We run handling lines with many directly driven robot axes, and our own workshop repairs them. Each axis needs an AC servo motor with a holding brake and a resolver; the drives already stand in their cabinets.

1. 1,000 motors a year.
2. 2.2 N m at 4,000 rpm continuously and 12 N m in short accelerations, in air up to 40 °C, without a fan.
3. The drives give 325 V DC on the bus, 7.5 A rms continuous and 30 A rms peak, and 24 V DC at 1 A for the brake. They read a two-pole resolver at 7 V, 10 kHz, and have a PTC trip input.
4. With the power off, the brake holds 4 N m.
5. The machine takes an FF100 flange: 80 j6 spigot, 3 mm high, and four 7 mm holes on a 100 mm circle. M6 screws go in from the motor's side.
6. The shaft end is 14 k6 x 30 with a 5 x 5 x 20 key and an M4 centre thread. Coupling hubs up to 60 mm across butt against a shoulder in the plane of the mounting face and must turn freely.
7. The shaft carries 250 N radially at the middle of its end, and short axial pushes of 70 N either way. Bearings last 15,000 hours at 4,000 rpm.
8. Room: 100 mm wide, 240 mm behind the mounting face, 95 mm above the shaft's axis. Mass up to 6 kg.
9. Dust and splashing water: IP54.
10. At creep speed the shaft turns evenly, without noticeable detents.
11. Two cables arrive from the flange end with M23 plugs, 8-pole for power and 12-pole for signals.
12. Our workshop must be able to change bearings, brake, resolver and connectors without cutting a wire.
13. The maker is a machining and motor-winding shop. It winds by hand and can't tool up for castings at this volume.

**Design reasoning**

**What the shaft end asks**

I start at the coupling. A radial load of 250 N acts 15 mm in front of the mounting face. If the front bearing's middle lies 9 mm behind that face and the rear one 160 mm further back, the rear bearing sees 250 x 24 / 160 = 38 N and the front one 288 N. So the front bearing does the work, and it also locates the shaft. I choose a 6003. Its 17 mm seat runs forward to the mounting face and gives the hub its shoulder on a 14 mm shaft. The recess inside the spigot is 69 mm wide and its floor lies 1 mm behind the shoulder, so a 60 mm hub turns clear.

The rear bearing is a 6201. Its 32 mm outside passes through the stator's 40.4 mm bore, so it can go in already pressed on the shaft. It has to slide: over 160 mm, aluminium grows 160 x 11e-6 x 60 = 0.11 mm more than steel for a 60 K rise. A wave washer pushes it forward with 100 N, more than the 70 N push, and an O-ring in its seat keeps the outer ring from creeping.

With that preload the front bearing's equivalent load is 0.56 x 288 + 1.9 x 100 = 351 N. With a 6.0 kN rating, (6,000 / 351)³ million turns at 240,000 turns an hour gives about 20,000 hours.

The shaft is C45. At 12 N m, the keyed section, taken as an 11 mm round, sees 16 x 12,000 / (π x 11³) = 46 MPa in torsion. Bending at the shoulder adds 250 x 15 x 32 / (π x 14³) = 14 MPa. With notch factors of 2 and 3 they reach 92 and 42 MPa, against fatigue limits of about 150 and 250 MPa for C45.

**Torque within the length**

Bearings, brake, winding heads, resolver and wiring take 143 mm, so a 240 mm limit leaves 97 mm for the stator stack. That settles the magnets. Ferrite has about a third of neodymium's remanence and would turn a 70 mm stack into one of about 210 mm. I use neodymium arcs 3 mm thick on a steel sleeve, six poles, under an aramid band. The band runs 0.45 mm from the stator. A brass ring at each end stops the magnets, stands 0.15 mm proud of the band to guard it during assembly, and takes the balancing holes.

The stator has 18 slots and nine coils in a single layer, which is simple to wind by hand. One slot for each pole and phase would cog strongly. Skewed slots would cure that, but liners and wedges want straight ones. So I cut the magnets into four rings and step each by 5 degrees, a quarter of the slot pitch.

Each coil has 28 turns of two 0.67 mm wires. I estimate 0.47 N m/A, still to be tested. Then 12 N m needs 12 / 0.47 = 26 A, and the back-EMF at 4,000 rpm is 0.47 x 419 / √3 = 114 V rms between lines, against 230 V from a 325 V bus. Tooth saturation and the winding's voltage drop at 26 A are still to be worked out. A phase is 21 m of 0.705 mm² copper, about 0.71 ohm at 120 °C, so 5 A costs 3 x 25 x 0.71 = 53 W. With some 43 W in the iron, I expect the winding at about 122 °C. Only a heat run will show it, and it must include the brake's 12 W.

**A body without castings**

The housing is a 6063 extrusion, since its profile does most of the shaping: ribs for the screws, cooling grooves, and a flute behind each mounting hole. The flute leaves 1.4 mm round a 10 mm M6 head. Black paint helps it radiate. Both shields are 6061, turned from bar and then milled. Three pockets take weight out of the front one. The laminations are the one piece with real numbers, 140,000 a year, and they justify a progressive die.

The stator is 0.1 mm larger than its bore and is shrunk in at 180 °C. An 80 K rise in service takes back 80 x 11e-6 x 80 = 0.07 mm, so the fit gets thin when hot. The tolerances of bore and stack must stay within the 0.03 mm left. Two 4 mm dowels in a yoke notch clock the stack and back up the fit. One alone would carry 12 N m at 39 mm radius, 308 N, at 24 MPa in shear.

Four M4 screws from the front hold the front shield. At 2.2 N m each clamps with about 2.7 kN, so friction carries some 70 N m. The screw patterns would let a shield go on turned, so a spring pin at each end clocks it.

**Brake in front, resolver behind**

The brake is a bought spring-applied unit: 4.5 N m, 24 V, 12 W. At the rear it would be easier to reach and its leads would be short. But its coil would stand beside the resolver, and all the winding's leads would have to pass round a 65 mm body. I put it in the front shield. There it can be meshed with its hub in the open, before the rotor goes into the stator.

The price is a pair of leads that must reach the rear. Loose, they could touch the rotor. They run straight back in a flat glass-fibre duct, 4 x 2.2 mm, which is bonded to the housing's bore and passes the stack in a deeper yoke notch.

The resolver's rotor is keyed to the tail and held by a lock nut. Its stator turns in a pilot bore until three clamps are tightened, which sets the commutation angle.

**Fourteen leads that come apart**

Two bought M23 elbows stand on the rear shield and open toward the flange. Behind the bearing wall is a wiring chamber under a gasketed lid. Phases, brake, thermistors and resolver each meet their pigtails there in a keyed plug. The earth lead has its own screw. Phase, brake and thermistor leads cross the wall in silicone bushes, and their crimp contacts click out of the sockets when the shield has to come off.

Assembly follows from this. The stator goes into the hot housing from the rear. The shaft, with rotor, brake and front shield, goes in from the front between centres, drawing the brake leads through their duct. Then come the rear shield, resolver, connectors, plugs and lid. Repair runs the other way.

**Check against the brief**

- Volume: the processes suit 1,000 a year; not costed.
- 2.2 N m at 4,000 rpm: to be tested in a heat run at 40 °C. The thermistors trip at 145 °C. Plain PET film in the slots is good for about 130 °C, so a lasting overload could break it down before they trip, and then only the earth lead would keep bus voltage off the frame. The slot liners and wedges are therefore a class F laminate of polyester film between aramid papers, good for 155 °C, 10 K above the trip.
- 12 N m: the shaft and front joint carry it; torque and temperature are to be tested.
- Drive: about 5 A and 26 A against 7.5 A and 30 A, to be tested. The brake takes 0.5 A. Resolver and thermistors match the inputs.
- Holding: met by rating, 4.5 N m against 4 N m; the brake's maker has to confirm it for a hot motor.
- Flange and shaft end: met, with an 80 j6 x 3 spigot, four 7 mm holes on 100 mm, and a 14 k6 x 30 end with 5 x 5 x 20 key and M4 thread. The rear shield's corners stand behind the mounting holes, so the M6 screws need an L-key or a ball-end key.
- Bearings: fatigue life met, about 20,000 hours against 15,000. A steady 70 N pull, rather than short pushes, would bring it under 10,000 hours, short of the target. Grease life depends on the bearing's temperature and is to be tested; if it falls short, both need a high-temperature grease.
- Room: met, at 88 of 100 mm wide, 213 of 240 mm behind the face and 82.8 of 95 mm above the axis.
- Mass: estimated at 4.5 kg; a count piece by piece could reach 5.1 kg. Either is under 6 kg, but I'll weigh the first one.
- IP54: to be tested. At the shaft, the bearing's own seal is the only barrier, and the lid's gasket narrows to 1.7 mm beside the rear screws' counterbores. A leak there would call for a shaft seal or a wider gasket land.
- Even running: to be tested.
- Cables: met, with 8-pole and 12-pole M23 elbows facing the flange; the buyer still has to give the pin assignment.
- Repair: to be tested for the brake, whose leads' crimp contacts must pass a duct only 1.6 mm high inside, or the duct and its notch must grow; otherwise met without cutting wires, but unevenly. Resolver and connectors are quick. The brake and front bearing need the whole rotor out, and that bearing is bonded in its seat, so it needs heat. Afterwards the resolver must be set to its null again.

design.py (build123d, millimetres) builds the pieces and their assembly, and ends with product, the parts list, where each made piece names the folder of its shop programs. Its other words: bodies: what moves as one, the first standing still; joins: how the copies of a body hold; joints: a tree, each at 0 in the pose drawn; after: joints that move first; flexible: thin and springy; stops: copies that meet at the end of a range; springs: their two ends; cables: drawn only; order: each copy with the way it comes from, and how far; show: about six seconds of the product at work; stands: false if it is held, hung or bolted down; mounted: what a wall, door or bench holds; in_place: wound, tied or threaded where it sits; yearly: how many are made in a year; spec: the ratings, loads, sizes and flows of such a product; drives: what moves each axis; tools: tool points with their payload. Part 1 of 2:

FILE: design.py
"""AC servo motor with holding brake and resolver: 88 mm frame, 2.2 N m at 4000 rpm.

Round pieces are built along z, which points to the motor's rear; y is up.
A size that ends in _AT is a station: a distance behind the mounting face.
"""
from math import atan2, cos, degrees, dist, radians, sin, tan

from build123d import *


# Frame; the mounting face is IEC 60072 FF100 with an 80 j6 spigot
FRAME = 88
LENGTH = 213
FLANGE_T, FLANGE_CUT = 10, 7
SPIGOT_D, SPIGOT_H, RECESS_D, RECESS_BEVEL = 80, 3, 69, 0.9
MOUNT_CIRCLE, MOUNT_D, MOUNT_SINK = 100, 7, 8.4
RECESS_AT = 1  # the floor lies behind the shaft's shoulder, so that a hub turns clear of it
OPENING_D = 23
TIE_CIRCLE, TIE_BORE = 88, 7.8
FRONT_TIE_ANGLES, FRONT_TIE_SINK, FRONT_TIE_L = (60, 150, 240, 330), 7, 12
REAR_TIE_ANGLES, REAR_TIE_SINK, REAR_TIE_L = (30, 150, 210, 330), 11, 40
EDGE, LEAD_IN = 0.3, 0.5
CLEARANCE_HOLE = {3: 3.4, 4: 4.5}
TAP_DRILL = {3: 2.5, 4: 3.3}
PITCH = {3: 0.5, 4: 0.7}
TAP_RUNOUT, DRILL_POINT = 2.5, 140

# Housing: an extrusion with a flute behind each mounting hole
HOUSING_AT, HOUSING_L = FLANGE_T, 155
BORE_D, RAW_BORE_D, BORE_LEAD = 80, 78.6, 0.8
FLUTE_R, RIB_BEVEL, RIB_R = 6.4, (2.5, 5), 1.5
GROOVE_X, GROOVE_W, GROOVE_DEPTH, GROOVE_R = 14, 5, 2.6, 1.2
TIE_THREAD = 11
DOWEL_D, DOWEL_L, DOWEL_HOLE, DOWEL_STATIONS = 4, 6, 3.98, (88, 132)  # the stator slides in along two dowels in the underside
PIN_D, PIN_L, PIN_SEAT, PIN_PLAY, PIN_GRIP, PIN_ANGLE = 3, 10, 6, 0.1, 0.04, 300  # a spring pin at each end clocks its shield
PIN_HOLE_L = PIN_L - PIN_SEAT + 1

# Shield spigots and their O-rings
PILOT_D = BORE_D - 0.07
FRONT_PILOT_L, REAR_PILOT_L, FRONT_SEAT_L = 10, 6, 11
ORING_D, ORING_CORD = 77, 1.5
ORING_GROOVE_D, ORING_GROOVE_W, ORING_FROM_FACE = 77.6, 2, 3

# Sealed bearings (bore, outside, width): the front 6003 locates and seals the shaft, the rear 6201 floats
FRONT_BEARING, FRONT_BEARING_AT = (17, 35, 10), 4
REAR_BEARING, REAR_BEARING_AT = (12, 32, 10), 164
FRONT_SEAT_D, REAR_SEAT_D, REAR_SEAT_LEAD = FRONT_BEARING[1] + 0.02, REAR_BEARING[1] + 0.02, 1  # H7
RING_SHARE, BALL_SHARE = 0.16, 0.3  # the inner ring's wall and the balls, as shares of outside less bore
RING_GAP, RACE_DEPTH, SEAL_STEP = 0.25, 0.7, 0.8
LIP_RELIEF_D, LIP_RELIEF = 30, 0.5
BORE_CLIP = (37, 1.5, 3.4, 5)  # DIN 472: groove diameter, thickness, width at the back, lug
SNAP_RING = (16, 1)  # groove diameter and wire
HUB_CLIP = (19, 1.2, 2.6, 4)  # DIN 471
CLIP_PLAY = 0.1
WAVE_D, WAVE_BORE, WAVE_T, WAVE_ROOM, WAVE_PRESS = 31.4, 24.6, 0.4, 1.8, 0.2
# An O-ring in the rear seat lets the outer ring slide but keeps it from creeping round
SEAT_ORING_D, SEAT_GROOVE_D, SEAT_ORING_AT = 31.5, 34.4, REAR_BEARING_AT + REAR_BEARING[2] / 2

# Stator: 6 poles, 18 slots, 9 coils in star
STACK_AT, SHEETS, SHEET_T = 68, 140, 0.5
STACK_L = SHEETS * SHEET_T
STATOR_D, STATOR_BORE = BORE_D + 0.1, 40.4
SLOTS, TOOTH_W, SLOT_TOP, SLOT_BOTTOM, SLOT_MOUTH = 18, 3.6, 21.6, 34.2, 2
SLOT_PITCH = 360 / SLOTS
SLOT_CENTRE = (SLOT_BOTTOM + TOOTH_W / 2) / (1 + sin(radians(SLOT_PITCH / 2)))
SLOT_R = SLOT_BOTTOM - SLOT_CENTRE
NOTCHES, NOTCH_W, NOTCH_FLOOR, NOTCH_R = 6, DOWEL_D + 0.2, 37.6, 0.4
STATOR_TURN = -60  # one notch lines up with the brake leads and one with the dowels
DUCT_W, DUCT_H, DUCT_WALL, DUCT_FLOOR, DUCT_AT, DUCT_L = 4, 2.2, 0.3, 37, 33, 117  # the brake leads' duct, in a deeper notch
LINER_T, LINER_OVERHANG, RESIN = 0.25, 2, 0.03
WEDGE_T, WEDGE_LAP, WEDGE_R = 0.35, 3.5, 2  # a U whose legs lie inside the liner's
WEDGE_CENTRE = (WEDGE_R + TOOTH_W / 2 + LINER_T + RESIN) / sin(radians(SLOT_PITCH / 2))
DUCT_R = DUCT_FLOOR + RESIN + DUCT_H / 2
COILS, COIL_SPAN, COIL_WIRE, BUNDLE_D = 9, 3 * SLOT_PITCH, 0.67, 6.2
COIL_PITCH = 360 / COILS
# The corners of a coil's end turn as radius, angle and height over the stack: out low, up, and back in over the next coil
END_TURN, END_TURN_R = [(28.6, 0, 2.5), (28.6, 0, 7.7), (34.4, 15, 7.7), (33.6, 30, 14.2), (27, COIL_SPAN, 14.2), (27, COIL_SPAN, 2.5)], 3.5
WRAP_T, WRAP_SHARE = 0.25, 0.13  # phase insulation round each end turn, as far as this share of its top run
PTC_D, PTC_L, PTC_COILS = 3, 8, (4, 5, 6)  # a sleeved bead in one coil of each phase
PTC_SHARE, PTC_OFFSET, PTC_TILT = 0.45, 0.8, 70  # along the end turn's top run, off the bundle's middle, and toward the bore

# Rotor: four rings of six magnets, stepped through one slot pitch against cogging
POLES, MAGNET_RINGS, MAGNET_T, MAGNET_W = 6, 4, 3, 16.4  # six magnets close a ring to 0.1 at their feet, and so space each other
MAGNET_L = STACK_L / MAGNET_RINGS
SLEEVE_D, SLEEVE_BORE, GLUE_LINE, BAND_T = 33, 22, 0.03, 0.25
MAGNET_D = SLEEVE_D + 2 * MAGNET_T
BALANCE_D, BALANCE_T = 39.8, 4  # a ring at each end stops the magnets and stands proud of the band
BALANCE_AT, SLEEVE_SEAT_END = STACK_AT - BALANCE_T, STACK_AT + STACK_L + BALANCE_T

# Shaft; its end is IEC 60072 14 k6 x 30 with a DIN 6885 A key and a DIN 332 D M4 centre
END_D, END_L = 14, 30
KEY, KEY_AT, KEY_DEPTH, KEY_ANGLE = (5, 20), -28.5, 3, 105
CENTRE_CONE, CENTRE_MOUTH, CENTRE_MOUTH_L, CENTRE_THREAD = 6.7, 4.3, 3.2, 11
BEARING_GRIP, SLEEVE_GRIP, KEY_GRIP, SLIP = 0.01, 0.04, 0.02, 0.02
HUB_SEAT_D, COLLAR_D, NECK_D = 20, 25, 17
RELIEF_W, SHORT_RELIEF_W, RELIEF_DEPTH = 2, 1, 0.25
TAIL_THREAD, TAIL_PITCH, TAIL_L, TAIL_RELIEF_D, TAIL_CENTRE = 8, 1, 10, 6.6, 3.2

# Spring-applied brake, 24 V, 4.5 N m
BRAKE_AT, BRAKE_D, BRAKE_BORE, BRAKE_BODY_L = 18, 65, 30, 16
BRAKE_COIL = (37, 48, 12)
BRAKE_GAP, ARMATURE_T, DISC_T, PLATE_T = 0.2, 3.3, 5, 3
DISC_D, PLATE_BORE = 48, 36
BRAKE_CIRCLE, BRAKE_ANGLES, BRAKE_SCREW_L, BRAKE_THREAD = 56.5, (90, 210, 330), 35, 9
PILLAR_D = 7
SPRING_D, SPRING_WIRE, SPRING_POCKET = 5.4, 0.9, 12
SPRING_ANGLES = [a + side * 40 for a in BRAKE_ANGLES for side in (-1, 1)]
OUTLET, OUTLET_AT, OUTLET_R, OUTLET_ANGLE = (5.5, 5, 4), BRAKE_AT + 3, 36.5, 30  # the leads leave the brake in line with their duct
HUB_AT, HUB_L, HUB_TEETH, HUB_MODULE = 36.5, 14, 32, 1
HUB_ROOM_D, HUB_ROOM = 34, 1.6  # a step in the armature lets the hub reach right through the disc
HUB_KEY, HUB_KEY_DEPTH = (6, 12), 3.5
ARMATURE_AT = BRAKE_AT + BRAKE_BODY_L + BRAKE_GAP
DISC_AT = ARMATURE_AT + ARMATURE_T
PLATE_AT = DISC_AT + DISC_T
BRAKE_SEAT_D = BRAKE_D + 0.05
POCKET_CIRCLE, POCKET_W, POCKET_ARC, POCKET_FLOOR = 52.5, 10.5, 70, 5  # three pockets lighten the front shield
POCKET_ANGLES = [a + 60 for a in BRAKE_ANGLES]

# Rear shield and lid
LID_T, GASKET_T, GASKET_GAP, RIM_D = 4, 2, 1.6, 76.4  # the lid seats on a rim as high as the gap
LID_AT = LENGTH - LID_T
REAR_AT = HOUSING_AT + HOUSING_L
REAR_END_AT = LID_AT - GASKET_GAP
REAR_CUT, REAR_R = 9, 1
REAR_RECESS_D, WALL_T, WALL_BORE = 73, 6, 22
FLOOR_AT = REAR_BEARING_AT + WALL_T
CHAMBER_D, GALLERY_D, BOSS_D, BOSS_AT = 74.4, 74, 52, 184
GASKET_BORE = RIM_D + 0.4
PHASE_ANGLE, PTC_ANGLE = 0, 175
BUSH_CIRCLE, BUSH_ANGLES = 62, (OUTLET_ANGLE, PHASE_ANGLE, PTC_ANGLE)
BUSH_D, BUSH_BORE, BUSH_RIM, BUSH_RIM_T = 9, 7, 10.6, 1
BARB, BARB_L = 0.45, 2
EARTH_CIRCLE, EARTH_ANGLE, LUG_TURN, EARTH_SCREW_L = 64, -55, -48, 8
LUG_T, LUG_REACH, LUG_H, WASHER_T, LOCK_WASHER_T = 0.8, 8, 10, 0.8, 0.5
LID_ANGLES, LID_SCREW_L, LID_THREAD, LID_SINK = (45, 135, 225, 315), 12, 8.5, 6.8

# Size 15 frameless resolver
RESOLVER_AT, RESOLVER_L, RESOLVER_D, RESOLVER_BORE = 179, 16, 36.8, 9.52
RESOLVER_ROTOR_D, RESOLVER_GAP = 20, 0.3
RESOLVER_RIM, RESOLVER_NECK_D = 6, 33
RESOLVER_SEAT_D = RESOLVER_D + 0.03
SPACER_D, SPACER_BORE = 16, REAR_BEARING[0] + 0.1
SPACER_AT = REAR_BEARING_AT + REAR_BEARING[2]
SPACER_L = RESOLVER_AT - SPACER_AT
NUT_AT = RESOLVER_AT + RESOLVER_L
NUT_H = 8
CLAMP_CIRCLE, CLAMP_ANGLES, CLAMP_THREAD = 45, (90, 210, 330), 6.5
CLAMP_D, CLAMP_T, CLAMP_HEEL_D, CLAMP_NIP = 11, 2.5, 7.6, 0.2
CLAMP_AT = BOSS_AT + CLAMP_NIP
CLAMP_HEEL = RESOLVER_AT + RESOLVER_RIM - CLAMP_AT
RESOLVER_KEY, RESOLVER_KEY_AT, RESOLVER_KEY_DEPTH = (2, 8), RESOLVER_AT + 3, 1.2
RESOLVER_KEY_R = RESOLVER_BORE / 2 - RESOLVER_KEY_DEPTH
CAP_AT, CAP_L, CAP_BORE, CAP_T = NUT_AT - 5, 18, RESOLVER_NECK_D - 0.4, 1.5  # it keeps the leads off the turning nut

# Keyed plugs (depth, width, pitch) in the wiring chamber: a socket behind each bush and one on the resolver, all open to the rear
PAIR_PLUG, PHASE_PLUG, RESOLVER_PLUG = (3.4, 5.2, 2), (4.4, 11, 3.5), (4.4, 7, 2)
PLUG_L, PLUG_REACH, PLUG_KEY, PLUG_GRIP = 11, 6, 0.8, 0.04
SOCKET_AT, SOCKET_L, SOCKET_WALL, SOCKET_LUG = 180, 11, 1, (6.6, 3)
PLUG_AT = SOCKET_AT + SOCKET_L - PLUG_REACH
RESOLVER_PLUG_R, RESOLVER_PLUG_ANGLE, RESOLVER_PLUG_AT = 21.5, 135, CAP_AT - 2

# Angled M23 x 1 receptacles, power on the left and feedback on the right as seen from the shaft
PORT_X, PORT_AT = 21, 181
PORT_D, PORT_DEPTH = 20, 20
BASE_W, BASE_T, BASE_HOLES = 28, 3, 22.6  # the screws' heads stand clear of the column
BASE_BORE, BASE_PILOT_D, BASE_PILOT_L = 17, PORT_D - 0.2, 2
BASE_ORING_D, BASE_GROOVE = 21, (20.8, 24.8, 1.2)
SWIVEL_D, SWIVEL_L, SWIVEL_PLAY = 20.4, 10, 0.04
SWIVEL_ORING, SWIVEL_GROOVE, SWIVEL_ORING_H = (18.5, 1), (18.8, 1.3), 10.5  # bore and cord; diameter and width; height
LOCK_H, LOCK_L, LOCK_GROOVE, LOCK_BOSS_D = 6.5, 5, (19.4, 3.2), 6  # a set screw behind the column locks the elbow on its flange
SMALL_SCREW_L, BASE_THREAD, BASE_RUNOUT = 8, 5.8, 0.8  # the holes stay blind over the wiring chamber
COLUMN_D, BARREL_Y, BARREL_L = 25, 24.5, 48
THREAD_D, THREAD_L, SEAL_SEAT_D = 23, 12, 25.6
FERRULE_D, FERRULE_FROM, FERRULE_TO = 28.6, 21, 30
MOUTH_D, SHROUD_T, INSERT_L = 21.4, 0.9, 24
POWER_CIRCLE, POWER_FLOOR, POWER_PIN_D, SMALL_PIN_D, PIN_TIP = 13, 14, 2, 1, 3
PHASE_ANGLES, AUX_ANGLES = (118, 180, 242), (60, 20, -20, -60)
POWER_KEYS = ((0, 5), (148, 3.6), (212, 3.6))  # angle and width
POWER_RIBS, RIB_RING_D, RIB_W, RIB_H = (90, 149, 211, 270), 7, 0.8, 1.5
SIGNAL_CIRCLE, SIGNAL_FLOOR, SIGNAL_RIM_D, SIGNAL_LOBE_D, SIGNAL_RELIEF = 12.6, 10, 18.6, 3.4, 2
SIGNAL_ANGLES = [90 - 40 * k for k in range(1, 9)]
EMPTY_CAVITIES, EMPTY_D = ((5, 90), (2.4, 30), (2.4, 150), (2.4, 270)), 1.3  # radius and angle
SIGNAL_WINDOWS, WINDOW_DEPTH = ((56, 1), (72, 1.8), (108, 1.8), (124, 1)), 1.2  # angle and width
BASE_Y = FRAME / 2
MOUTH_AT = PORT_AT - BARREL_L
PIN_END = INSERT_L + 3

# Outside diameters of the leads
POWER_WIRE, LINK_WIRE, PAIR_WIRE, SIGNAL_WIRE = 2.2, 2.2, 1.2, 0.9
# Each phase has a track of its own over the rear winding head: where it crosses the end turns' top runs
TRACK_SHARES, PTC_TRACK_R = (0.08, 0.36, 0.78), 23

UP = (Align.CENTER, Align.CENTER, Align.MIN)
DOWN = (Align.CENTER, Align.CENTER, Align.MAX)


def polar(radius, angle):
    return radius * cos(radians(angle)), radius * sin(radians(angle))


def on_circle(diameter, angles):
    return [polar(diameter / 2, a) for a in angles]


MOUNT_HOLES = on_circle(MOUNT_CIRCLE, range(45, 360, 90))
FRONT_TIES = on_circle(TIE_CIRCLE, FRONT_TIE_ANGLES)
REAR_TIES = on_circle(TIE_CIRCLE, REAR_TIE_ANGLES)
BRAKE_HOLES = on_circle(BRAKE_CIRCLE, BRAKE_ANGLES)
SPRING_HOLES = on_circle(BRAKE_CIRCLE, SPRING_ANGLES)
LID_HOLES = on_circle(TIE_CIRCLE, LID_ANGLES)
BUSH_HOLES = on_circle(BUSH_CIRCLE, BUSH_ANGLES)
CLAMP_HOLES = on_circle(CLAMP_CIRCLE, CLAMP_ANGLES)
SOCKET_HOLES = on_circle(CLAMP_CIRCLE, BUSH_ANGLES)
PIN_HOLE = polar(TIE_CIRCLE / 2, PIN_ANGLE)
EARTH_HOLE = polar(EARTH_CIRCLE / 2, EARTH_ANGLE)
BASE_CORNERS = [(i * BASE_HOLES / 2, j * BASE_HOLES / 2) for i in (-1, 1) for j in (-1, 1)]
POWER_PINS = [(0, 0), *on_circle(POWER_CIRCLE, PHASE_ANGLES)]
AUX_PINS = on_circle(POWER_CIRCLE, AUX_ANGLES)
BRAKE_PINS = AUX_PINS[2:]
SIGNAL_PINS = on_circle(SIGNAL_CIRCLE, SIGNAL_ANGLES)


def half_section(points):
    """A sketch of (radius, z) corners, to revolve about z."""
    with BuildSketch(Plane.XZ) as section:
        Polygon(*points, align=None)
    return section.sketch


def outline(corners):
    """A sketch of corners (x, y) or (x, y, radius)."""
    with BuildSketch() as shape:
        Polygon(*[c[:2] for c in corners], align=None)
        for radius in sorted({c[2] for c in corners if len(c) > 2}):
            fillet([v for v in shape.vertices() if any(c[2:] == (radius,) and dist(c[:2], (v.X, v.Y)) < 1e-4 for c in corners)], radius)
    return shape.sketch


def octagon(cut):
    """Corners of the frame's square with its corners cut at 45 degrees."""
    h = FRAME / 2
    return [(h, cut - h), (h, h - cut), (h - cut, h), (cut - h, h), (-h, h - cut), (-h, cut - h), (cut - h, -h), (h - cut, -h)]


def tube_section(bore, outside, length, edge=EDGE):
    r, R = bore / 2, outside / 2
    return [(r + edge, 0), (R - edge, 0), (R, edge), (R, length - edge), (R - edge, length), (r + edge, length), (r, length - edge), (r, edge)]


def tapped_hole(d, depth, runout=TAP_RUNOUT):
    """The room of a blind tapped hole that runs along +z."""
    core, drilled = TAP_DRILL[d] / 2, depth + runout
    with BuildPart() as hole:
        revolve(half_section([(0, 0), (d / 2, 0), (d / 2, depth), (core, depth), (core, drilled),
                              (0, drilled + core / tan(radians(DRILL_POINT / 2)))]), Axis.Z)
    return hole.part


def drilled_hole(d, depth):
    """The room of a blind drilled hole that runs along +z."""
    with BuildPart() as hole:
        revolve(half_section([(0, 0), (d / 2, 0), (d / 2, depth), (0, depth + d / 2 / tan(radians(DRILL_POINT / 2)))]), Axis.Z)
    return hole.part


def spots(points, z, turned=False):
    return [Location((x, y, z), (180 if turned else 0, 0, 0)) for x, y in points]


# ---------------------------------------------------------------- shields, housing, lid

def make_front_shield():
    bearing_r, clip_at = FRONT_SEAT_D / 2, FRONT_BEARING_AT + FRONT_BEARING[2]
    pilot_end, groove = FLANGE_T + FRONT_PILOT_L, FLANGE_T + ORING_FROM_FACE
    with BuildPart() as shield:
        extrude(outline(octagon(FLANGE_CUT)), FLANGE_T, dir=(0, 0, 1))
        chamfer(shield.edges().filter_by(Plane.XY), EDGE)
        # Mounting spigot
        revolve(half_section([(RECESS_D / 2, 0), (RECESS_D / 2, RECESS_BEVEL - SPIGOT_H), (RECESS_D / 2 + RECESS_BEVEL, -SPIGOT_H),
                              (SPIGOT_D / 2 - LEAD_IN, -SPIGOT_H), (SPIGOT_D / 2, LEAD_IN - SPIGOT_H), (SPIGOT_D / 2, 0)]), Axis.Z)
        # Pilot for the housing, with its O-ring groove
        revolve(half_section([(0, FLANGE_T), (PILOT_D / 2, FLANGE_T), (PILOT_D / 2, groove - ORING_GROOVE_W / 2),
                              (ORING_GROOVE_D / 2, groove - ORING_GROOVE_W / 2), (ORING_GROOVE_D / 2, groove + ORING_GROOVE_W / 2),
                              (PILOT_D / 2, groove + ORING_GROOVE_W / 2), (PILOT_D / 2, pilot_end - LEAD_IN),
                              (PILOT_D / 2 - LEAD_IN, pilot_end), (0, pilot_end)]), Axis.Z)
        Cylinder(RECESS_D / 2, RECESS_AT, align=UP, mode=Mode.SUBTRACT)
        # Shaft opening; behind it bearing seat, circlip groove and brake seat
        revolve(half_section([(0, RECESS_AT), (OPENING_D / 2 + EDGE, RECESS_AT), (OPENING_D / 2, RECESS_AT + EDGE),
                              (OPENING_D / 2, FRONT_BEARING_AT - LIP_RELIEF),
                              (LIP_RELIEF_D / 2, FRONT_BEARING_AT - LIP_RELIEF), (LIP_RELIEF_D / 2, FRONT_BEARING_AT),
                              (bearing_r, FRONT_BEARING_AT), (bearing_r, clip_at), (BORE_CLIP[0] / 2, clip_at),
                              (BORE_CLIP[0] / 2, clip_at + BORE_CLIP[1] + CLIP_PLAY), (bearing_r, clip_at + BORE_CLIP[1] + CLIP_PLAY),
                              (bearing_r, BRAKE_AT - LEAD_IN), (bearing_r + LEAD_IN, BRAKE_AT), (BRAKE_SEAT_D / 2, BRAKE_AT),
                              (BRAKE_SEAT_D / 2, pilot_end - LEAD_IN), (BRAKE_SEAT_D / 2 + LEAD_IN, pilot_end), (0, pilot_end)]),
                Axis.Z, mode=Mode.SUBTRACT)
        with BuildSketch(Plane.XY.offset(POCKET_FLOOR)):
            for a in POCKET_ANGLES:
                with BuildLine(mode=Mode.PRIVATE) as middle:
                    CenterArc((0, 0), POCKET_CIRCLE / 2, a - POCKET_ARC / 2, POCKET_ARC)
                SlotArc(middle.edges()[0], POCKET_W)
        extrude(amount=BRAKE_AT - POCKET_FLOOR, mode=Mode.SUBTRACT)
        with Locations(*spots(MOUNT_HOLES, 0, turned=True)):
            CounterSinkHole(MOUNT_D / 2, MOUNT_SINK / 2, FLANGE_T, 90)
        with Locations(*spots(FRONT_TIES, 0)):
            Cylinder(TIE_BORE / 2, FRONT_TIE_SINK, align=UP, mode=Mode.SUBTRACT)
            Cylinder(CLEARANCE_HOLE[4] / 2, FLANGE_T, align=UP, mode=Mode.SUBTRACT)
        with Locations(*spots(BRAKE_HOLES, BRAKE_AT, turned=True)):
            add(tapped_hole(4, BRAKE_THREAD), mode=Mode.SUBTRACT)
        with Locations(*spots([PIN_HOLE], FLANGE_T, turned=True)):
            add(drilled_hole(PIN_D + PIN_PLAY, PIN_HOLE_L), mode=Mode.SUBTRACT)
    return shield.part


def housing_corners():
    """The extrusion's outline: on each side two cooling grooves and two screw ribs, then a flute."""
    h, wall = FRAME / 2, MOUNT_HOLES[0][0] - FLUTE_R
    near, far, floor = GROOVE_X - GROOVE_W / 2, GROOVE_X + GROOVE_W / 2, h - GROOVE_DEPTH
    eighth = [(h, near, GROOVE_R), (floor, near, GROOVE_R), (floor, far, GROOVE_R), (h, far, GROOVE_R),
              (h, wall - RIB_BEVEL[0], RIB_R), (h - RIB_BEVEL[1], wall, RIB_R)]
    quarter = [*eighth, (wall, wall, FLUTE_R), *[(y, x, r) for x, y, r in reversed(eighth)]]
    return [(x * c - y * s, x * s + y * c, r) for c, s in ((1, 0), (0, 1), (-1, 0), (0, -1)) for x, y, r in quarter]


def make_housing():
    seat, front = STACK_AT - HOUSING_AT, FRONT_SEAT_L
    with BuildPart() as housing:
        extrude(outline(housing_corners()), HOUSING_L, dir=(0, 0, 1))
        # The stator stops on the shoulder that the extruded bore leaves
        revolve(half_section([(0, 0), (BORE_D / 2 + LEAD_IN, 0), (BORE_D / 2, BORE_LEAD), (BORE_D / 2, front), (RAW_BORE_D / 2, front),
                              (RAW_BORE_D / 2, seat), (BORE_D / 2, seat), (BORE_D / 2, HOUSING_L - BORE_LEAD),
                              (BORE_D / 2 + LEAD_IN, HOUSING_L), (0, HOUSING_L)]), Axis.Z, mode=Mode.SUBTRACT)
        with Locations(*spots(FRONT_TIES, 0), *spots(REAR_TIES, HOUSING_L, turned=True)):
            add(tapped_hole(4, TIE_THREAD), mode=Mode.SUBTRACT)
        with Locations(*spots([PIN_HOLE], 0), *spots([PIN_HOLE], HOUSING_L, turned=True)):
            add(drilled_hole(PIN_D, PIN_SEAT), mode=Mode.SUBTRACT)
        with Locations(*[Location((0, -FRAME / 2, s - HOUSING_AT), (90, 0, 0)) for s in DOWEL_STATIONS]):
            CounterSinkHole(DOWEL_HOLE / 2, DOWEL_D / 2 + EDGE, DOWEL_L, 90)
    return housing.part


def rear_corners():
    return [(x, y, REAR_R) for x, y in octagon(REAR_CUT)]


def make_rear_shield():
    length, wall, floor = REAR_END_AT - REAR_AT, REAR_BEARING_AT - REAR_AT, FLOOR_AT - REAR_AT
    pocket, seat, boss = wall + REAR_BEARING[2] + WAVE_ROOM, RESOLVER_AT - REAR_AT, BOSS_AT - REAR_AT
    groove, rim = -ORING_FROM_FACE, length + GASKET_GAP
    with BuildPart() as shield:
        extrude(outline(rear_corners()), length, dir=(0, 0, 1))
        # Pilot for the housing, with its O-ring groove
        revolve(half_section([(0, 0), (PILOT_D / 2, 0), (PILOT_D / 2, groove + ORING_GROOVE_W / 2),
                              (ORING_GROOVE_D / 2, groove + ORING_GROOVE_W / 2), (ORING_GROOVE_D / 2, groove - ORING_GROOVE_W / 2),
                              (PILOT_D / 2, groove - ORING_GROOVE_W / 2), (PILOT_D / 2, LEAD_IN - REAR_PILOT_L),
                              (PILOT_D / 2 - LEAD_IN, -REAR_PILOT_L), (0, -REAR_PILOT_L)]), Axis.Z)
        # Rim for the lid
        with Locations((0, 0, length)):
            Cylinder(RIM_D / 2, GASKET_GAP, align=UP)
        # Room for the leads, bearing pocket, resolver seat and wiring chamber
        revolve(half_section([(0, -REAR_PILOT_L), (REAR_RECESS_D / 2 + LEAD_IN, -REAR_PILOT_L), (REAR_RECESS_D / 2, LEAD_IN - REAR_PILOT_L),
                              (REAR_RECESS_D / 2, wall), (REAR_SEAT_D / 2 + REAR_SEAT_LEAD, wall), (REAR_SEAT_D / 2, wall + REAR_SEAT_LEAD),
                              (REAR_SEAT_D / 2, pocket), (WALL_BORE / 2, pocket), (WALL_BORE / 2, seat), (RESOLVER_SEAT_D / 2, seat),
                              (RESOLVER_SEAT_D / 2, boss - LEAD_IN), (RESOLVER_SEAT_D / 2 + LEAD_IN, boss), (BOSS_D / 2, boss),
                              (BOSS_D / 2, floor), (GALLERY_D / 2, floor), (GALLERY_D / 2, boss), (CHAMBER_D / 2, boss),
                              (CHAMBER_D / 2, rim - EDGE), (CHAMBER_D / 2 + EDGE, rim), (0, rim)]), Axis.Z, mode=Mode.SUBTRACT)
        with Locations((0, 0, SEAT_ORING_AT - REAR_AT)):
            Cylinder(SEAT_GROOVE_D / 2, ORING_GROOVE_W, mode=Mode.SUBTRACT)
        with Locations(*spots([PIN_HOLE], 0)):
            add(drilled_hole(PIN_D + PIN_PLAY, PIN_HOLE_L), mode=Mode.SUBTRACT)
        with Locations(*spots(REAR_TIES, length)):
            CounterBoreHole(CLEARANCE_HOLE[4] / 2, TIE_BORE / 2, REAR_TIE_SINK, length)
        with Locations(*spots(BUSH_HOLES, wall)):
            Cylinder(BUSH_D / 2, WALL_T, align=UP, mode=Mode.SUBTRACT)
        with Locations((*EARTH_HOLE, wall)):
            Cylinder(4 / 2, WALL_T, align=UP, mode=Mode.SUBTRACT)
        with Locations(*spots(CLAMP_HOLES + SOCKET_HOLES, boss, turned=True)):
            add(tapped_hole(3, CLAMP_THREAD), mode=Mode.SUBTRACT)
        with Locations(*spots(LID_HOLES, length, turned=True)):
            add(tapped_hole(3, LID_THREAD), mode=Mode.SUBTRACT)
        # Ports for the two receptacles
        with Locations(*[Location((x, FRAME / 2, PORT_AT - REAR_AT), (90, 0, 0)) for x in (PORT_X, -PORT_X)]):
            Cylinder(PORT_D / 2, PORT_DEPTH, align=UP, mode=Mode.SUBTRACT)
            with Locations(*BASE_CORNERS):
                add(tapped_hole(3, BASE_THREAD, BASE_RUNOUT), mode=Mode.SUBTRACT)
    return shield.part


def make_lid():
    with BuildPart() as lid:
        extrude(outline(octagon(REAR_CUT)), LID_T, dir=(0, 0, 1))
        with Locations(*spots(LID_HOLES, LID_T)):
            CounterSinkHole(CLEARANCE_HOLE[3] / 2, LID_SINK / 2, LID_T, 90)
    return lid.part


def make_lid_gasket():
    with BuildPart() as gasket:
        with BuildSketch():
            Polygon(*octagon(REAR_CUT), align=None)
            Circle(GASKET_BORE / 2, mode=Mode.SUBTRACT)
            with Locations(*LID_HOLES):
                Circle(CLEARANCE_HOLE[3] / 2, mode=Mode.SUBTRACT)
        extrude(amount=GASKET_T)
    return gasket.part


def make_lead_bush():
    """Pushed through the bearing wall until its barb springs out behind it."""
    r = BUSH_D / 2
    with BuildPart() as bush:
        revolve(half_section([(BUSH_BORE / 2, -BUSH_RIM_T), (BUSH_RIM / 2, -BUSH_RIM_T), (BUSH_RIM / 2, 0), (r, 0), (r, WALL_T),
                              (r + BARB, WALL_T), (r + BARB, WALL_T + LEAD_IN), (r - EDGE, WALL_T + BARB_L), (BUSH_BORE / 2, WALL_T + BARB_L)]), Axis.Z)
    return bush.part


# ---------------------------------------------------------------- stator

def slot_half_width(x, inset=0):
    """Half the width of a slot at x; the teeth have parallel flanks."""
    half = radians(SLOT_PITCH / 2)
    return x * tan(half) - (TOOTH_W / 2 + inset) / cos(half)


def slot_room(inset, start):
    """A round-bottomed slot on the x axis from x = start outward, less inset at its flanks and bottom."""
    x, y = polar(SLOT_R - inset, 90 + SLOT_PITCH / 2)
    with BuildSketch() as room:
        with BuildLine():
            Polyline((SLOT_CENTRE + x, y), (start, slot_half_width(start, inset)), (start, -slot_half_width(start, inset)), (SLOT_CENTRE + x, -y))
            ThreePointArc((SLOT_CENTRE + x, -y), (SLOT_BOTTOM - inset, 0), (SLOT_CENTRE + x, y))
        make_face()
    return room.sketch


def notch_corners(floor):
    """A notch in the yoke, on the x axis: it takes a weld seam, the dowels or the brake leads' duct."""
    out = STATOR_D / 2 + 1
    return [(floor, -NOTCH_W / 2, NOTCH_R), (out, -NOTCH_W / 2), (out, NOTCH_W / 2), (floor, NOTCH_W / 2, NOTCH_R)]


# The angle and floor of each notch
YOKE_NOTCHES = [(OUTLET_ANGLE - STATOR_TURN + k * 360 / NOTCHES, NOTCH_FLOOR if k else DUCT_FLOOR) for k in range(NOTCHES)]


def make_lamination():
    with BuildPart() as lamination:
        with BuildSketch():
            Circle(STATOR_D / 2)
            Circle(STATOR_BORE / 2, mode=Mode.SUBTRACT)
            with PolarLocations(0, SLOTS):
                add(slot_room(0, SLOT_TOP), mode=Mode.SUBTRACT)
            with PolarLocations(SLOT_TOP, SLOTS):
                Rectangle(2 * (SLOT_TOP - STATOR_BORE / 2) + 1, SLOT_MOUTH, mode=Mode.SUBTRACT)
            for angle, floor in YOKE_NOTCHES:
                with PolarLocations(0, 1, angle):
                    add(outline(notch_corners(floor)), mode=Mode.SUBTRACT)
        extrude(amount=SHEET_T)
    return lamination.part


def make_slot_liner():
    """Its legs run right up to the tooth tips."""
    with BuildPart() as liner:
        with BuildSketch():
            add(slot_room(0, SLOT_TOP))
            add(slot_room(LINER_T, SLOT_TOP - 1), mode=Mode.SUBTRACT)
        extrude(amount=STACK_L + 2 * LINER_OVERHANG)
    return liner.part


def wedge_room(inset, end):
    """What lies inside the wedge's outer face, less inset, out to x = end."""
    (x, y), half = polar(WEDGE_R - inset, 90 + SLOT_PITCH / 2), slot_half_width(end, LINER_T + RESIN + inset)
    with BuildSketch() as room:
        with BuildLine():
            Polyline((WEDGE_CENTRE + x, -y), (end, -half), (end, half), (WEDGE_CENTRE + x, y))
            ThreePointArc((WEDGE_CENTRE + x, y), (WEDGE_CENTRE - WEDGE_R + inset, 0), (WEDGE_CENTRE + x, -y))
        make_face()
    return room.sketch


def make_slot_wedge():
    """Its round back closes the slot's mouth, and its legs lap the liner's."""
    with BuildPart() as wedge:
        with BuildSketch():
            add(wedge_room(0, SLOT_TOP + WEDGE_LAP))
            add(wedge_room(WEDGE_T, SLOT_BOTTOM), mode=Mode.SUBTRACT)
        extrude(amount=STACK_L + 2 * LINER_OVERHANG)
    return wedge.part


TURN_CORNERS = [Vector(*polar(r, a), STACK_L / 2 + h) for r, a, h in END_TURN]
TOP_RUN = TURN_CORNERS[4] - TURN_CORNERS[3]
# A bead lies along x, and goes into its bed against z
PTC_BED = (Plane(TURN_CORNERS[3] + TOP_RUN * PTC_SHARE, x_dir=TOP_RUN, z_dir=(0, 0, 1)).location
           * Rot(-PTC_TILT, 0, 0) * Pos(Z=PTC_OFFSET))


def make_coil():
    """z = 0 is the middle of the stack. Its 28 turns of two wires in hand are drawn as their bundle"""
    legs_end = SLOT_TOP + WEDGE_LAP + RESIN
    with BuildPart() as coil:
        with BuildLine() as end_turn:
            FilletPolyline(*TURN_CORNERS, radius=END_TURN_R)
        with BuildSketch(Plane(TURN_CORNERS[0])):
            Circle(BUNDLE_D / 2)
        sweep(path=end_turn.line)
        with BuildSketch():
            with PolarLocations(0, 2, 0, 2 * COIL_SPAN):
                add(slot_room(LINER_T + RESIN, legs_end))
                add(wedge_room(WEDGE_T + RESIN, legs_end + 1))
        extrude(amount=TURN_CORNERS[0].Z)
        mirror(about=Plane.XY)
    return coil.part


def make_sensor_coil():
    """A coil whose wires are parted round a thermistor bead in the rear end turn."""
    with BuildPart() as coil:
        add(make_coil())
        with Locations(PTC_BED):
            Cylinder(PTC_D / 2 + RESIN, PTC_L + 2 * RESIN, rotation=(0, 90, 0), mode=Mode.SUBTRACT)
            Box(PTC_L + 2 * RESIN, PTC_D + 2 * RESIN, BUNDLE_D, align=UP, mode=Mode.SUBTRACT)
    return coil.part


def make_thermistor():
    """One of three beads in series, each in two shrink sleeves."""
    with BuildPart() as thermistor:
        Cylinder(PTC_D / 2, PTC_L, rotation=(0, 90, 0))
        fillet(thermistor.edges().filter_by(GeomType.CIRCLE), 0.5)
    return thermistor.part


def make_rear_phase_wrap():
    """It covers an end turn from the slot to the top run: all that lies against the neighbouring phase or faces the housing."""
    with BuildPart() as wrap:
        with BuildLine() as way:
            FilletPolyline(*TURN_CORNERS[:4], TURN_CORNERS[3] + TOP_RUN * WRAP_SHARE, radius=END_TURN_R)
        with BuildSketch(Plane(TURN_CORNERS[0])):
            Circle(BUNDLE_D / 2 + WRAP_T)
            Circle(BUNDLE_D / 2, mode=Mode.SUBTRACT)
        sweep(path=way.line)
    return wrap.part


def make_front_phase_wrap():
    with BuildPart() as wrap:
        add(make_rear_phase_wrap())
        mirror(about=Plane.XY, mode=Mode.REPLACE)
    return wrap.part


def make_lead_duct():
    """It shuts the brake leads in, from the brake's magnet body past the turning parts and the stator."""
    with BuildPart() as duct:
        with BuildSketch():
            SlotOverall(DUCT_W, DUCT_H, rotation=90)
            SlotOverall(DUCT_W - 2 * DUCT_WALL, DUCT_H - 2 * DUCT_WALL, rotation=90, mode=Mode.SUBTRACT)
        extrude(amount=DUCT_L)
    return duct.part


# ---------------------------------------------------------------- rotor

def shaft_profile():
    """(radius, station) from the shaft end to the tail."""
    end, front, rear = END_D / 2, (FRONT_BEARING[0] + BEARING_GRIP) / 2, (REAR_BEARING[0] + BEARING_GRIP) / 2
    hub, sleeve, tail = (HUB_SEAT_D - SLIP) / 2, (SLEEVE_BORE + SLEEVE_GRIP) / 2, (RESOLVER_BORE - SLIP) / 2
    shoulder = FRONT_BEARING_AT + FRONT_BEARING[2]
    return [(end - LEAD_IN, -END_L), (end, LEAD_IN - END_L), (end, 0), (front - EDGE, 0), (front, EDGE),
            (front, shoulder), (hub - EDGE, shoulder), (hub, shoulder + EDGE), (hub, HUB_AT + HUB_L),
            (COLLAR_D / 2 - EDGE, HUB_AT + HUB_L), (COLLAR_D / 2, HUB_AT + HUB_L + EDGE),
            (COLLAR_D / 2, BALANCE_AT - EDGE), (COLLAR_D / 2 - EDGE, BALANCE_AT), (sleeve, BALANCE_AT),
            (sleeve, SLEEVE_SEAT_END), (sleeve - LEAD_IN, SLEEVE_SEAT_END + 1.5), (NECK_D / 2, SLEEVE_SEAT_END + 1.5),
            (NECK_D / 2, REAR_BEARING_AT - EDGE), (NECK_D / 2 - EDGE, REAR_BEARING_AT), (rear, REAR_BEARING_AT),
            (rear, RESOLVER_AT - 2), (rear - EDGE, RESOLVER_AT - 1), (tail, RESOLVER_AT - 1),
            (tail, NUT_AT - RELIEF_W - LEAD_IN), (tail - LEAD_IN, NUT_AT - RELIEF_W), (TAIL_THREAD / 2, NUT_AT - RELIEF_W),
            (TAIL_THREAD / 2, NUT_AT + TAIL_L - 0.7), (TAIL_THREAD / 2 - 0.7, NUT_AT + TAIL_L)]


# Grooves in the shaft (diameter, first station, width): two for rings, three grinding reliefs, the thread's relief
SHAFT_GROOVES = [(SNAP_RING[0], FRONT_BEARING_AT - SNAP_RING[1] - CLIP_PLAY, SNAP_RING[1] + CLIP_PLAY),
                 (FRONT_BEARING[0] - 2 * RELIEF_DEPTH, FRONT_BEARING_AT + FRONT_BEARING[2] - RELIEF_W, RELIEF_W),
                 (HUB_CLIP[0], HUB_AT - HUB_CLIP[1] - CLIP_PLAY, HUB_CLIP[1] + CLIP_PLAY),
                 (SLEEVE_BORE - 2 * RELIEF_DEPTH, BALANCE_AT, SHORT_RELIEF_W),
                 (REAR_BEARING[0] - 2 * RELIEF_DEPTH, REAR_BEARING_AT, RELIEF_W),
                 (TAIL_RELIEF_D, NUT_AT - RELIEF_W, RELIEF_W)]
HUB_KEY_AT = HUB_AT + 0.5


def make_shaft():
    """The keyways face +x."""
    profile = shaft_profile()
    with BuildPart() as shaft:
        revolve(half_section([(0, profile[0][1]), *profile, (0, profile[-1][1])]), Axis.Z)
        for d, at, width in SHAFT_GROOVES:
            revolve(half_section([(d / 2, at), (COLLAR_D, at), (COLLAR_D, at + width), (d / 2, at + width)]), Axis.Z, mode=Mode.SUBTRACT)
        cone = (CENTRE_CONE - CENTRE_MOUTH) / 2 / tan(radians(30))
        revolve(half_section([(0, -END_L), (CENTRE_CONE / 2, -END_L), (CENTRE_MOUTH / 2, cone - END_L),
                              (CENTRE_MOUTH / 2, CENTRE_MOUTH_L - END_L), (0, CENTRE_MOUTH_L - END_L)]), Axis.Z, mode=Mode.SUBTRACT)
        with Locations((0, 0, -END_L)):
            add(tapped_hole(4, CENTRE_THREAD), mode=Mode.SUBTRACT)
        with Locations((0, 0, profile[-1][1])):
            Cone(0, TAIL_CENTRE / 2, TAIL_CENTRE / 2 / tan(radians(30)), align=DOWN, mode=Mode.SUBTRACT)
        # The output keyway, 5 P9, is open at the shaft end
        with BuildSketch(Plane.YZ.offset(END_D / 2 - KEY_DEPTH)):
            with Locations((0, KEY_AT)):
                SlotOverall(2 * KEY[1], KEY[0] - KEY_GRIP, rotation=90)
        extrude(amount=END_D, mode=Mode.SUBTRACT)
        with BuildSketch(Plane.YZ.offset(HUB_SEAT_D / 2 - HUB_KEY_DEPTH)):
            with Locations((0, HUB_KEY_AT + HUB_KEY[1] / 2)):
                SlotOverall(HUB_KEY[1], HUB_KEY[0], rotation=90)
        extrude(amount=HUB_SEAT_D, mode=Mode.SUBTRACT)
        with BuildSketch(Plane.YZ.offset(RESOLVER_KEY_R)):
            with Locations((0, RESOLVER_KEY_AT + RESOLVER_KEY[1] / 2)):
                SlotOverall(RESOLVER_KEY[1], RESOLVER_KEY[0] - KEY_GRIP, rotation=90)
        extrude(amount=RESOLVER_BORE, mode=Mode.SUBTRACT)
    return shaft.part


def make_key(width, length):
    """DIN 6885 A, square, lying along z on x = 0."""
    with BuildPart() as key:
        with BuildSketch(Plane.YZ):
            with Locations((0, length / 2)):
                SlotOverall(length, width, rotation=90)
        extrude(amount=width)
        chamfer(key.faces().sort_by(Axis.X)[-1].edges(), 0.2)
    return key.part


def make_rotor_sleeve():
    with BuildPart() as sleeve:
        revolve(half_section(tube_section(SLEEVE_BORE, SLEEVE_D - 2 * GLUE_LINE, STACK_L)), Axis.Z)
    return sleeve.part


def make_balance_ring():
    """The finished rotor is balanced to G2.5 by drilling its outer face; the holes differ from rotor to rotor"""
    with BuildPart() as ring:
        revolve(half_section(tube_section(SLEEVE_BORE, BALANCE_D, BALANCE_T)), Axis.Z)
    return ring.part


def make_magnet():
    with BuildPart() as magnet:
        with BuildSketch():
            Circle(MAGNET_D / 2)
            Circle(SLEEVE_D / 2, mode=Mode.SUBTRACT)
            Rectangle(MAGNET_D, MAGNET_W, align=(Align.MIN, Align.CENTER), mode=Mode.INTERSECT)
        extrude(amount=MAGNET_L - 0.1)
    return magnet.part


def make_ring(bore, outside, length):
    with BuildPart() as ring:
        with BuildSketch():
            Circle(outside / 2)
            Circle(bore / 2, mode=Mode.SUBTRACT)
        extrude(amount=length)
    return ring.part


def make_rotor_band():
    return make_ring(MAGNET_D, MAGNET_D + 2 * BAND_T, STACK_L)


# ---------------------------------------------------------------- bearings and rings

def bearing_inside(bore, outside):
    """The radii of the inner ring's shoulder, of the balls' circle and of a ball."""
    shoulder, ball = bore / 2 + RING_SHARE * (outside - bore), BALL_SHARE * (outside - bore) / 2
    return shoulder, shoulder - RACE_DEPTH + ball, ball


def make_inner_ring(bore, outside, width):
    """Each end is stepped down for the seal's lip."""
    (shoulder, circle, ball), r = bearing_inside(bore, outside), bore / 2
    land, step = shoulder - SEAL_STEP, SEAL_STEP + RING_GAP
    with BuildPart() as ring:
        revolve(half_section([(r + EDGE, 0), (land, 0), (land, step), (shoulder, step), (shoulder, width - step), (land, width - step),
                              (land, width), (r + EDGE, width), (r, width - EDGE), (r, EDGE)]), Axis.Z)
        with Locations((0, 0, width / 2)):
            Torus(circle, ball + 0.03, mode=Mode.SUBTRACT)
    return ring.part


def make_outer_ring(bore, outside, width):
    """The outer ring with balls, cage and the two black seals as one solid"""
    shoulder, circle, ball = bearing_inside(bore, outside)
    with BuildPart() as ring:
        revolve(half_section(tube_section(2 * (shoulder - SEAL_STEP + RING_GAP), outside, width)), Axis.Z)
        with Locations((0, 0, width / 2)):
            Cylinder(shoulder + RING_GAP, width - 2 * SEAL_STEP, mode=Mode.SUBTRACT)
            Torus(circle, ball)
    return ring.part


def make_circlip(groove, thickness, back, lug, inside):
    """DIN 472 (inside a bore) or DIN 471, as it sits in its groove."""
    way = -1 if inside else 1
    with BuildPart() as clip:
        with BuildSketch():
            with Locations((0, 0) if inside else (0, -back / 4)):
                Circle(groove / 2 if inside else groove / 2 + back * 0.75)
            with Locations((0, back / 4) if inside else (0, 0)):
                Circle(groove / 2 - back * 0.75 if inside else groove / 2, mode=Mode.SUBTRACT)
            eyes = on_circle(groove + way * (lug + 0.2), (78, 102))
            with Locations(*eyes):
                Circle(lug / 2)
                Circle(lug / 4, mode=Mode.SUBTRACT)
            Polygon((0, 0), polar(groove, 85), polar(groove, 95), align=None, mode=Mode.SUBTRACT)
        extrude(amount=thickness)
    return clip.part


def make_snap_ring():
    groove, wire = SNAP_RING
    with BuildPart() as ring:
        with BuildSketch(Plane.XZ):
            with Locations(((groove + wire) / 2, wire / 2)):
                Circle(wire / 2)
        revolve(axis=Axis.Z, revolution_arc=345)
    return ring.part


def make_wave_washer():
    """Three waves, drawn a little higher than the room that they press in."""
    rise = (WAVE_ROOM + WAVE_PRESS - WAVE_T) / 2
    rims = [Edge.make_spline([Vector(*polar(d / 2, a), rise * (1 - cos(radians(3 * a)))) for a in range(0, 360, 10)], periodic=True)
            for d in (WAVE_BORE, WAVE_D)]
    with BuildPart() as washer:
        add(Solid.extrude(Face.make_surface_from_curves(*rims), Vector(0, 0, WAVE_T)))
    return washer.part


def make_oring(bore, cord=ORING_CORD):
    with BuildPart() as ring:
        Torus((bore + cord) / 2, cord / 2)
    return ring.part


# ---------------------------------------------------------------- brake

def hub_teeth(play):
    """The hub's 30 degree spline, grown by play."""
    pitch_r, step = HUB_MODULE * HUB_TEETH / 2, 360 / HUB_TEETH
    root, tip = pitch_r - 0.75 * HUB_MODULE + play, pitch_r + 0.5 * HUB_MODULE + play
    return outline([polar(r, (k + f) * step) for k in range(HUB_TEETH) for r, f in ((root, -0.39), (tip, -0.15), (tip, 0.15), (root, 0.39))])


def make_brake_body():
    with BuildPart() as body:
        revolve(half_section(tube_section(BRAKE_BORE, BRAKE_D, BRAKE_BODY_L)), Axis.Z)
        with Locations((0, 0, BRAKE_BODY_L - BRAKE_COIL[2])):
            add(make_ring(*BRAKE_COIL), mode=Mode.SUBTRACT)
        with Locations(*spots(BRAKE_HOLES, BRAKE_BODY_L)):
            Hole(CLEARANCE_HOLE[4] / 2)
        with Locations(*spots(SPRING_HOLES, BRAKE_BODY_L)):
            Cylinder(SPRING_D / 2 + 0.2, SPRING_POCKET, align=DOWN, mode=Mode.SUBTRACT)
    return body.part


def make_brake_coil():
    return make_ring(BRAKE_COIL[0], BRAKE_COIL[1], BRAKE_COIL[2] - 0.5)


def make_brake_spring():
    return make_ring(SPRING_D - 2 * SPRING_WIRE, SPRING_D, SPRING_POCKET + BRAKE_GAP)


def make_brake_armature():
    """Its three notches slide on the pillars and take the braking torque."""
    with BuildPart() as armature:
        with BuildSketch():
            Circle(BRAKE_D / 2)
            Circle(BRAKE_BORE / 2, mode=Mode.SUBTRACT)
            with PolarLocations(BRAKE_CIRCLE / 2 + PILLAR_D / 2, len(BRAKE_ANGLES), BRAKE_ANGLES[0]):
                SlotCenterToCenter(PILLAR_D, PILLAR_D + 0.1, mode=Mode.SUBTRACT)
        extrude(amount=ARMATURE_T)
        with Locations((0, 0, ARMATURE_T)):
            Cylinder(HUB_ROOM_D / 2, HUB_ROOM, align=DOWN, mode=Mode.SUBTRACT)
    return armature.part


def make_brake_disc():
    with BuildPart() as disc:
        Cylinder(DISC_D / 2, DISC_T, align=UP)
        extrude(hub_teeth(0.06), DISC_T, dir=(0, 0, 1), mode=Mode.SUBTRACT)
        # Lead-in for the hub's teeth
        with Locations((0, 0, DISC_T)):
            Cone(HUB_ROOM_D / 2 - 2, HUB_ROOM_D / 2, 1, align=DOWN, mode=Mode.SUBTRACT)
    return disc.part

def make_brake_plate():
    """The counter plate with its three pillars; z = 0 is the magnet body's face."""
    height = PLATE_AT - BRAKE_AT - BRAKE_BODY_L
    with BuildPart() as plate:
        with Locations((0, 0, height)):
            add(make_ring(PLATE_BORE, BRAKE_D, PLATE_T))
        with Locations(*BRAKE_HOLES):
            Cylinder(PILLAR_D / 2, height, align=UP)
            Hole(CLEARANCE_HOLE[4] / 2)
    return plate.part


def make_brake_outlet():
    """The strain relief of the coil's two flying leads; it sits on the magnet body's rim, on the x axis."""
    with BuildPart() as outlet:
        with Locations((BRAKE_D / 2 - 1, 0, 0)):
            Box(OUTLET[0] + 1, *OUTLET[1:], align=(Align.MIN, Align.CENTER, Align.MIN))
        Cylinder(BRAKE_D / 2, OUTLET[2], align=UP, mode=Mode.SUBTRACT)
    return outlet.part


def make_brake_hub():
    with BuildPart() as hub:
        extrude(hub_teeth(0), HUB_L, dir=(0, 0, 1))
        revolve(half_section(tube_section(HUB_SEAT_D, HUB_MODULE * (HUB_TEETH + 1) + EDGE, HUB_L, LEAD_IN)), Axis.Z, mode=Mode.INTERSECT)
        Box(HUB_SEAT_D / 2 - HUB_KEY_DEPTH + HUB_KEY[0] + 0.3, HUB_KEY[0] + SLIP, HUB_L, align=(Align.MIN, Align.CENTER, Align.MIN), mode=Mode.SUBTRACT)
    return hub.part


# ---------------------------------------------------------------- resolver

def make_resolver_stator():
    r, R, neck = RESOLVER_ROTOR_D / 2 + RESOLVER_GAP, RESOLVER_D / 2, RESOLVER_NECK_D / 2
    with BuildPart() as stator:
        revolve(half_section([(r + 1, 0), (R - EDGE, 0), (R, EDGE), (R, RESOLVER_RIM), (neck, RESOLVER_RIM), (neck, RESOLVER_L - 1),
                              (neck - 1, RESOLVER_L), (r + 1, RESOLVER_L), (r, RESOLVER_L - 1), (r, 1)]), Axis.Z)
    return stator.part


def make_resolver_rotor():
    """A rotary transformer and a wound rotor side by side on one sleeve."""
    with BuildPart() as rotor:
        revolve(half_section(tube_section(RESOLVER_BORE, RESOLVER_ROTOR_D, RESOLVER_L)), Axis.Z)
        with Locations((0, 0, RESOLVER_RIM)):
            add(make_ring(SPACER_D, RESOLVER_D, 2), mode=Mode.SUBTRACT)
        Box(RESOLVER_KEY_R + RESOLVER_KEY[0] + 0.2, RESOLVER_KEY[0] + SLIP, RESOLVER_L, align=(Align.MIN, Align.CENTER, Align.MIN), mode=Mode.SUBTRACT)
    return rotor.part


def make_resolver_spacer():
    with BuildPart() as spacer:
        revolve(half_section(tube_section(SPACER_BORE, SPACER_D, SPACER_L)), Axis.Z)
    return spacer.part


def make_resolver_clamp():
    """Its rim meets the resolver first; the screw then tips it until the far edge of its heel stands on the shield."""
    r, top = CLEARANCE_HOLE[3] / 2, CLAMP_HEEL + CLAMP_T
    with BuildPart() as clamp:
        revolve(half_section([(r, 0), (CLAMP_HEEL_D / 2, 0), (CLAMP_HEEL_D / 2, CLAMP_HEEL), (CLAMP_D / 2, CLAMP_HEEL),
                              (CLAMP_D / 2, top), (r, top)]), Axis.Z)
    return clamp.part


def make_resolver_cap():
    """Stretched over the resolver's neck; the lid keeps it from working off."""
    r, R = CAP_BORE / 2, CAP_BORE / 2 + CAP_T
    with BuildPart() as cap:
        revolve(half_section([(r + LEAD_IN, 0), (R, 0), (R, CAP_L - CAP_T), (r, CAP_L), (0, CAP_L), (0, CAP_L - CAP_T),
                              (r - LEAD_IN, CAP_L - CAP_T), (r, CAP_L - CAP_T - LEAD_IN), (r, LEAD_IN)]), Axis.Z)
    return cap.part


# ---------------------------------------------------------------- plugs and sockets

def make_plug(size, grip=PLUG_GRIP):
    """Two bevelled corners key it."""
    with BuildPart() as plug:
        Box(size[0], size[1] + grip, PLUG_L, align=UP)
        chamfer(plug.edges().filter_by(Axis.Z).group_by(Axis.X)[-1], PLUG_KEY)
    return plug.part


def make_socket(size):
    """On the x axis behind its bush: it lies against the resolver's boss, and its lug is screwed to the boss's face."""
    inner, outer, lug_at = BOSS_D / 2, (BUSH_CIRCLE + size[0]) / 2 + SOCKET_WALL, BOSS_AT - SOCKET_AT
    with BuildPart() as socket:
        with Locations((inner, 0, 0)):
            Box(outer - inner, size[1] + 2 * SOCKET_WALL, SOCKET_L, align=(Align.MIN, Align.CENTER, Align.MIN))
        with BuildSketch(Plane.XY.offset(lug_at)):
            with Locations((CLAMP_CIRCLE / 2, 0)):
                Circle(SOCKET_LUG[0] / 2)
                Rectangle(inner - CLAMP_CIRCLE / 2, SOCKET_LUG[0], align=(Align.MIN, Align.CENTER))
                Circle(CLEARANCE_HOLE[3] / 2, mode=Mode.SUBTRACT)
        extrude(amount=SOCKET_LUG[1])
        with Locations((BUSH_CIRCLE / 2, 0, PLUG_AT - SOCKET_AT)):
            add(make_plug(size, grip=0), mode=Mode.SUBTRACT)
    return socket.part


def make_resolver_socket():
    """It stands on the resolver's neck, on the x axis; z = 0 is the back of the rim."""
    floor, start = RESOLVER_PLUG_AT - RESOLVER_AT - RESOLVER_RIM, RESOLVER_NECK_D / 2 - 1
    depth, width = (side + 2 * SOCKET_WALL for side in RESOLVER_PLUG[:2])
    with BuildPart() as socket:
        with Locations((RESOLVER_PLUG_R, 0, 0)):
            Box(depth, width, floor + PLUG_REACH, align=UP)
            Box(RESOLVER_PLUG_R - start, width, floor, align=(Align.MAX, Align.CENTER, Align.MIN))
        Cylinder(RESOLVER_NECK_D / 2, floor, align=UP, mode=Mode.SUBTRACT)
        with Locations((RESOLVER_PLUG_R, 0, floor)):
            add(make_plug(RESOLVER_PLUG, grip=0), mode=Mode.SUBTRACT)
    return socket.part


# ---------------------------------------------------------------- receptacles

def make_receptacle_base():
    """The flange: pilot and O-ring groove below; above, the neck that takes the elbow, grooved for its set screw and its O-ring."""
    top = BASE_T + SWIVEL_L
    with BuildPart() as base:
        with BuildSketch():
            RectangleRounded(BASE_W, BASE_W, (BASE_W - BASE_HOLES) / 2)
            with Locations(*BASE_CORNERS):
                Circle(1.6, mode=Mode.SUBTRACT)
        extrude(amount=BASE_T)
        revolve(half_section([(0, -BASE_PILOT_L), (BASE_PILOT_D / 2 - EDGE, -BASE_PILOT_L), (BASE_PILOT_D / 2, EDGE - BASE_PILOT_L),
                              (BASE_PILOT_D / 2, 0), (SWIVEL_D / 2, BASE_T), (SWIVEL_D / 2, top - LEAD_IN), (SWIVEL_D / 2 - EDGE, top),
                              (0, top)]), Axis.Z)
        Hole(BASE_BORE / 2)
        add(make_ring(*BASE_GROOVE), mode=Mode.SUBTRACT)
        for (d, width), height in ((LOCK_GROOVE, LOCK_H), (SWIVEL_GROOVE, SWIVEL_ORING_H)):
            with Locations((0, 0, height - width / 2)):
                add(make_ring(d, COLUMN_D, width), mode=Mode.SUBTRACT)
    return base.part


def make_receptacle_shell():
    """z = 0 is the mouth; behind the M23 x 1 thread come a seal seat and a ferrule, then the elbow and its column."""
    r, thread, seat, ferrule, elbow = MOUTH_D / 2, THREAD_D / 2, SEAL_SEAT_D / 2, FERRULE_D / 2, COLUMN_D / 2 + 0.2
    with BuildPart() as shell:
        revolve(half_section([(0, 0), (thread - EDGE, 0), (thread, EDGE), (thread, THREAD_L), (seat, THREAD_L + seat - thread),
                              (seat, FERRULE_FROM), (ferrule, FERRULE_FROM + ferrule - seat), (ferrule, FERRULE_TO),
                              (elbow, FERRULE_TO + ferrule - elbow), (elbow, BARREL_L), (0, BARREL_L)]), Axis.Z)
        with Locations((0, 0, BARREL_L)):
            Sphere(elbow, rotation=(0, 0, 90))
        with Locations(Location((0, 0, BARREL_L), (90, 0, 0))):
            Cylinder(COLUMN_D / 2, BARREL_Y - BASE_T, align=UP)
        # Boss for the set screw
        with Locations((0, LOCK_H - BARREL_Y, BARREL_L)):
            Cylinder(LOCK_BOSS_D / 2, LOCK_GROOVE[0] / 2 + LOCK_L, align=UP)
            Cylinder(3 / 2, COLUMN_D, align=UP, mode=Mode.SUBTRACT)
        with Locations(Location((0, 0, BARREL_L), (90, 0, 0))):
            Cylinder((SWIVEL_D + SWIVEL_PLAY) / 2, BARREL_Y, align=UP, mode=Mode.SUBTRACT)
        Cylinder(r, BARREL_L, align=UP, mode=Mode.SUBTRACT)
        with Locations((0, 0, BARREL_L)):
            Sphere(r, rotation=(0, 0, 90), mode=Mode.SUBTRACT)
    return shell.part
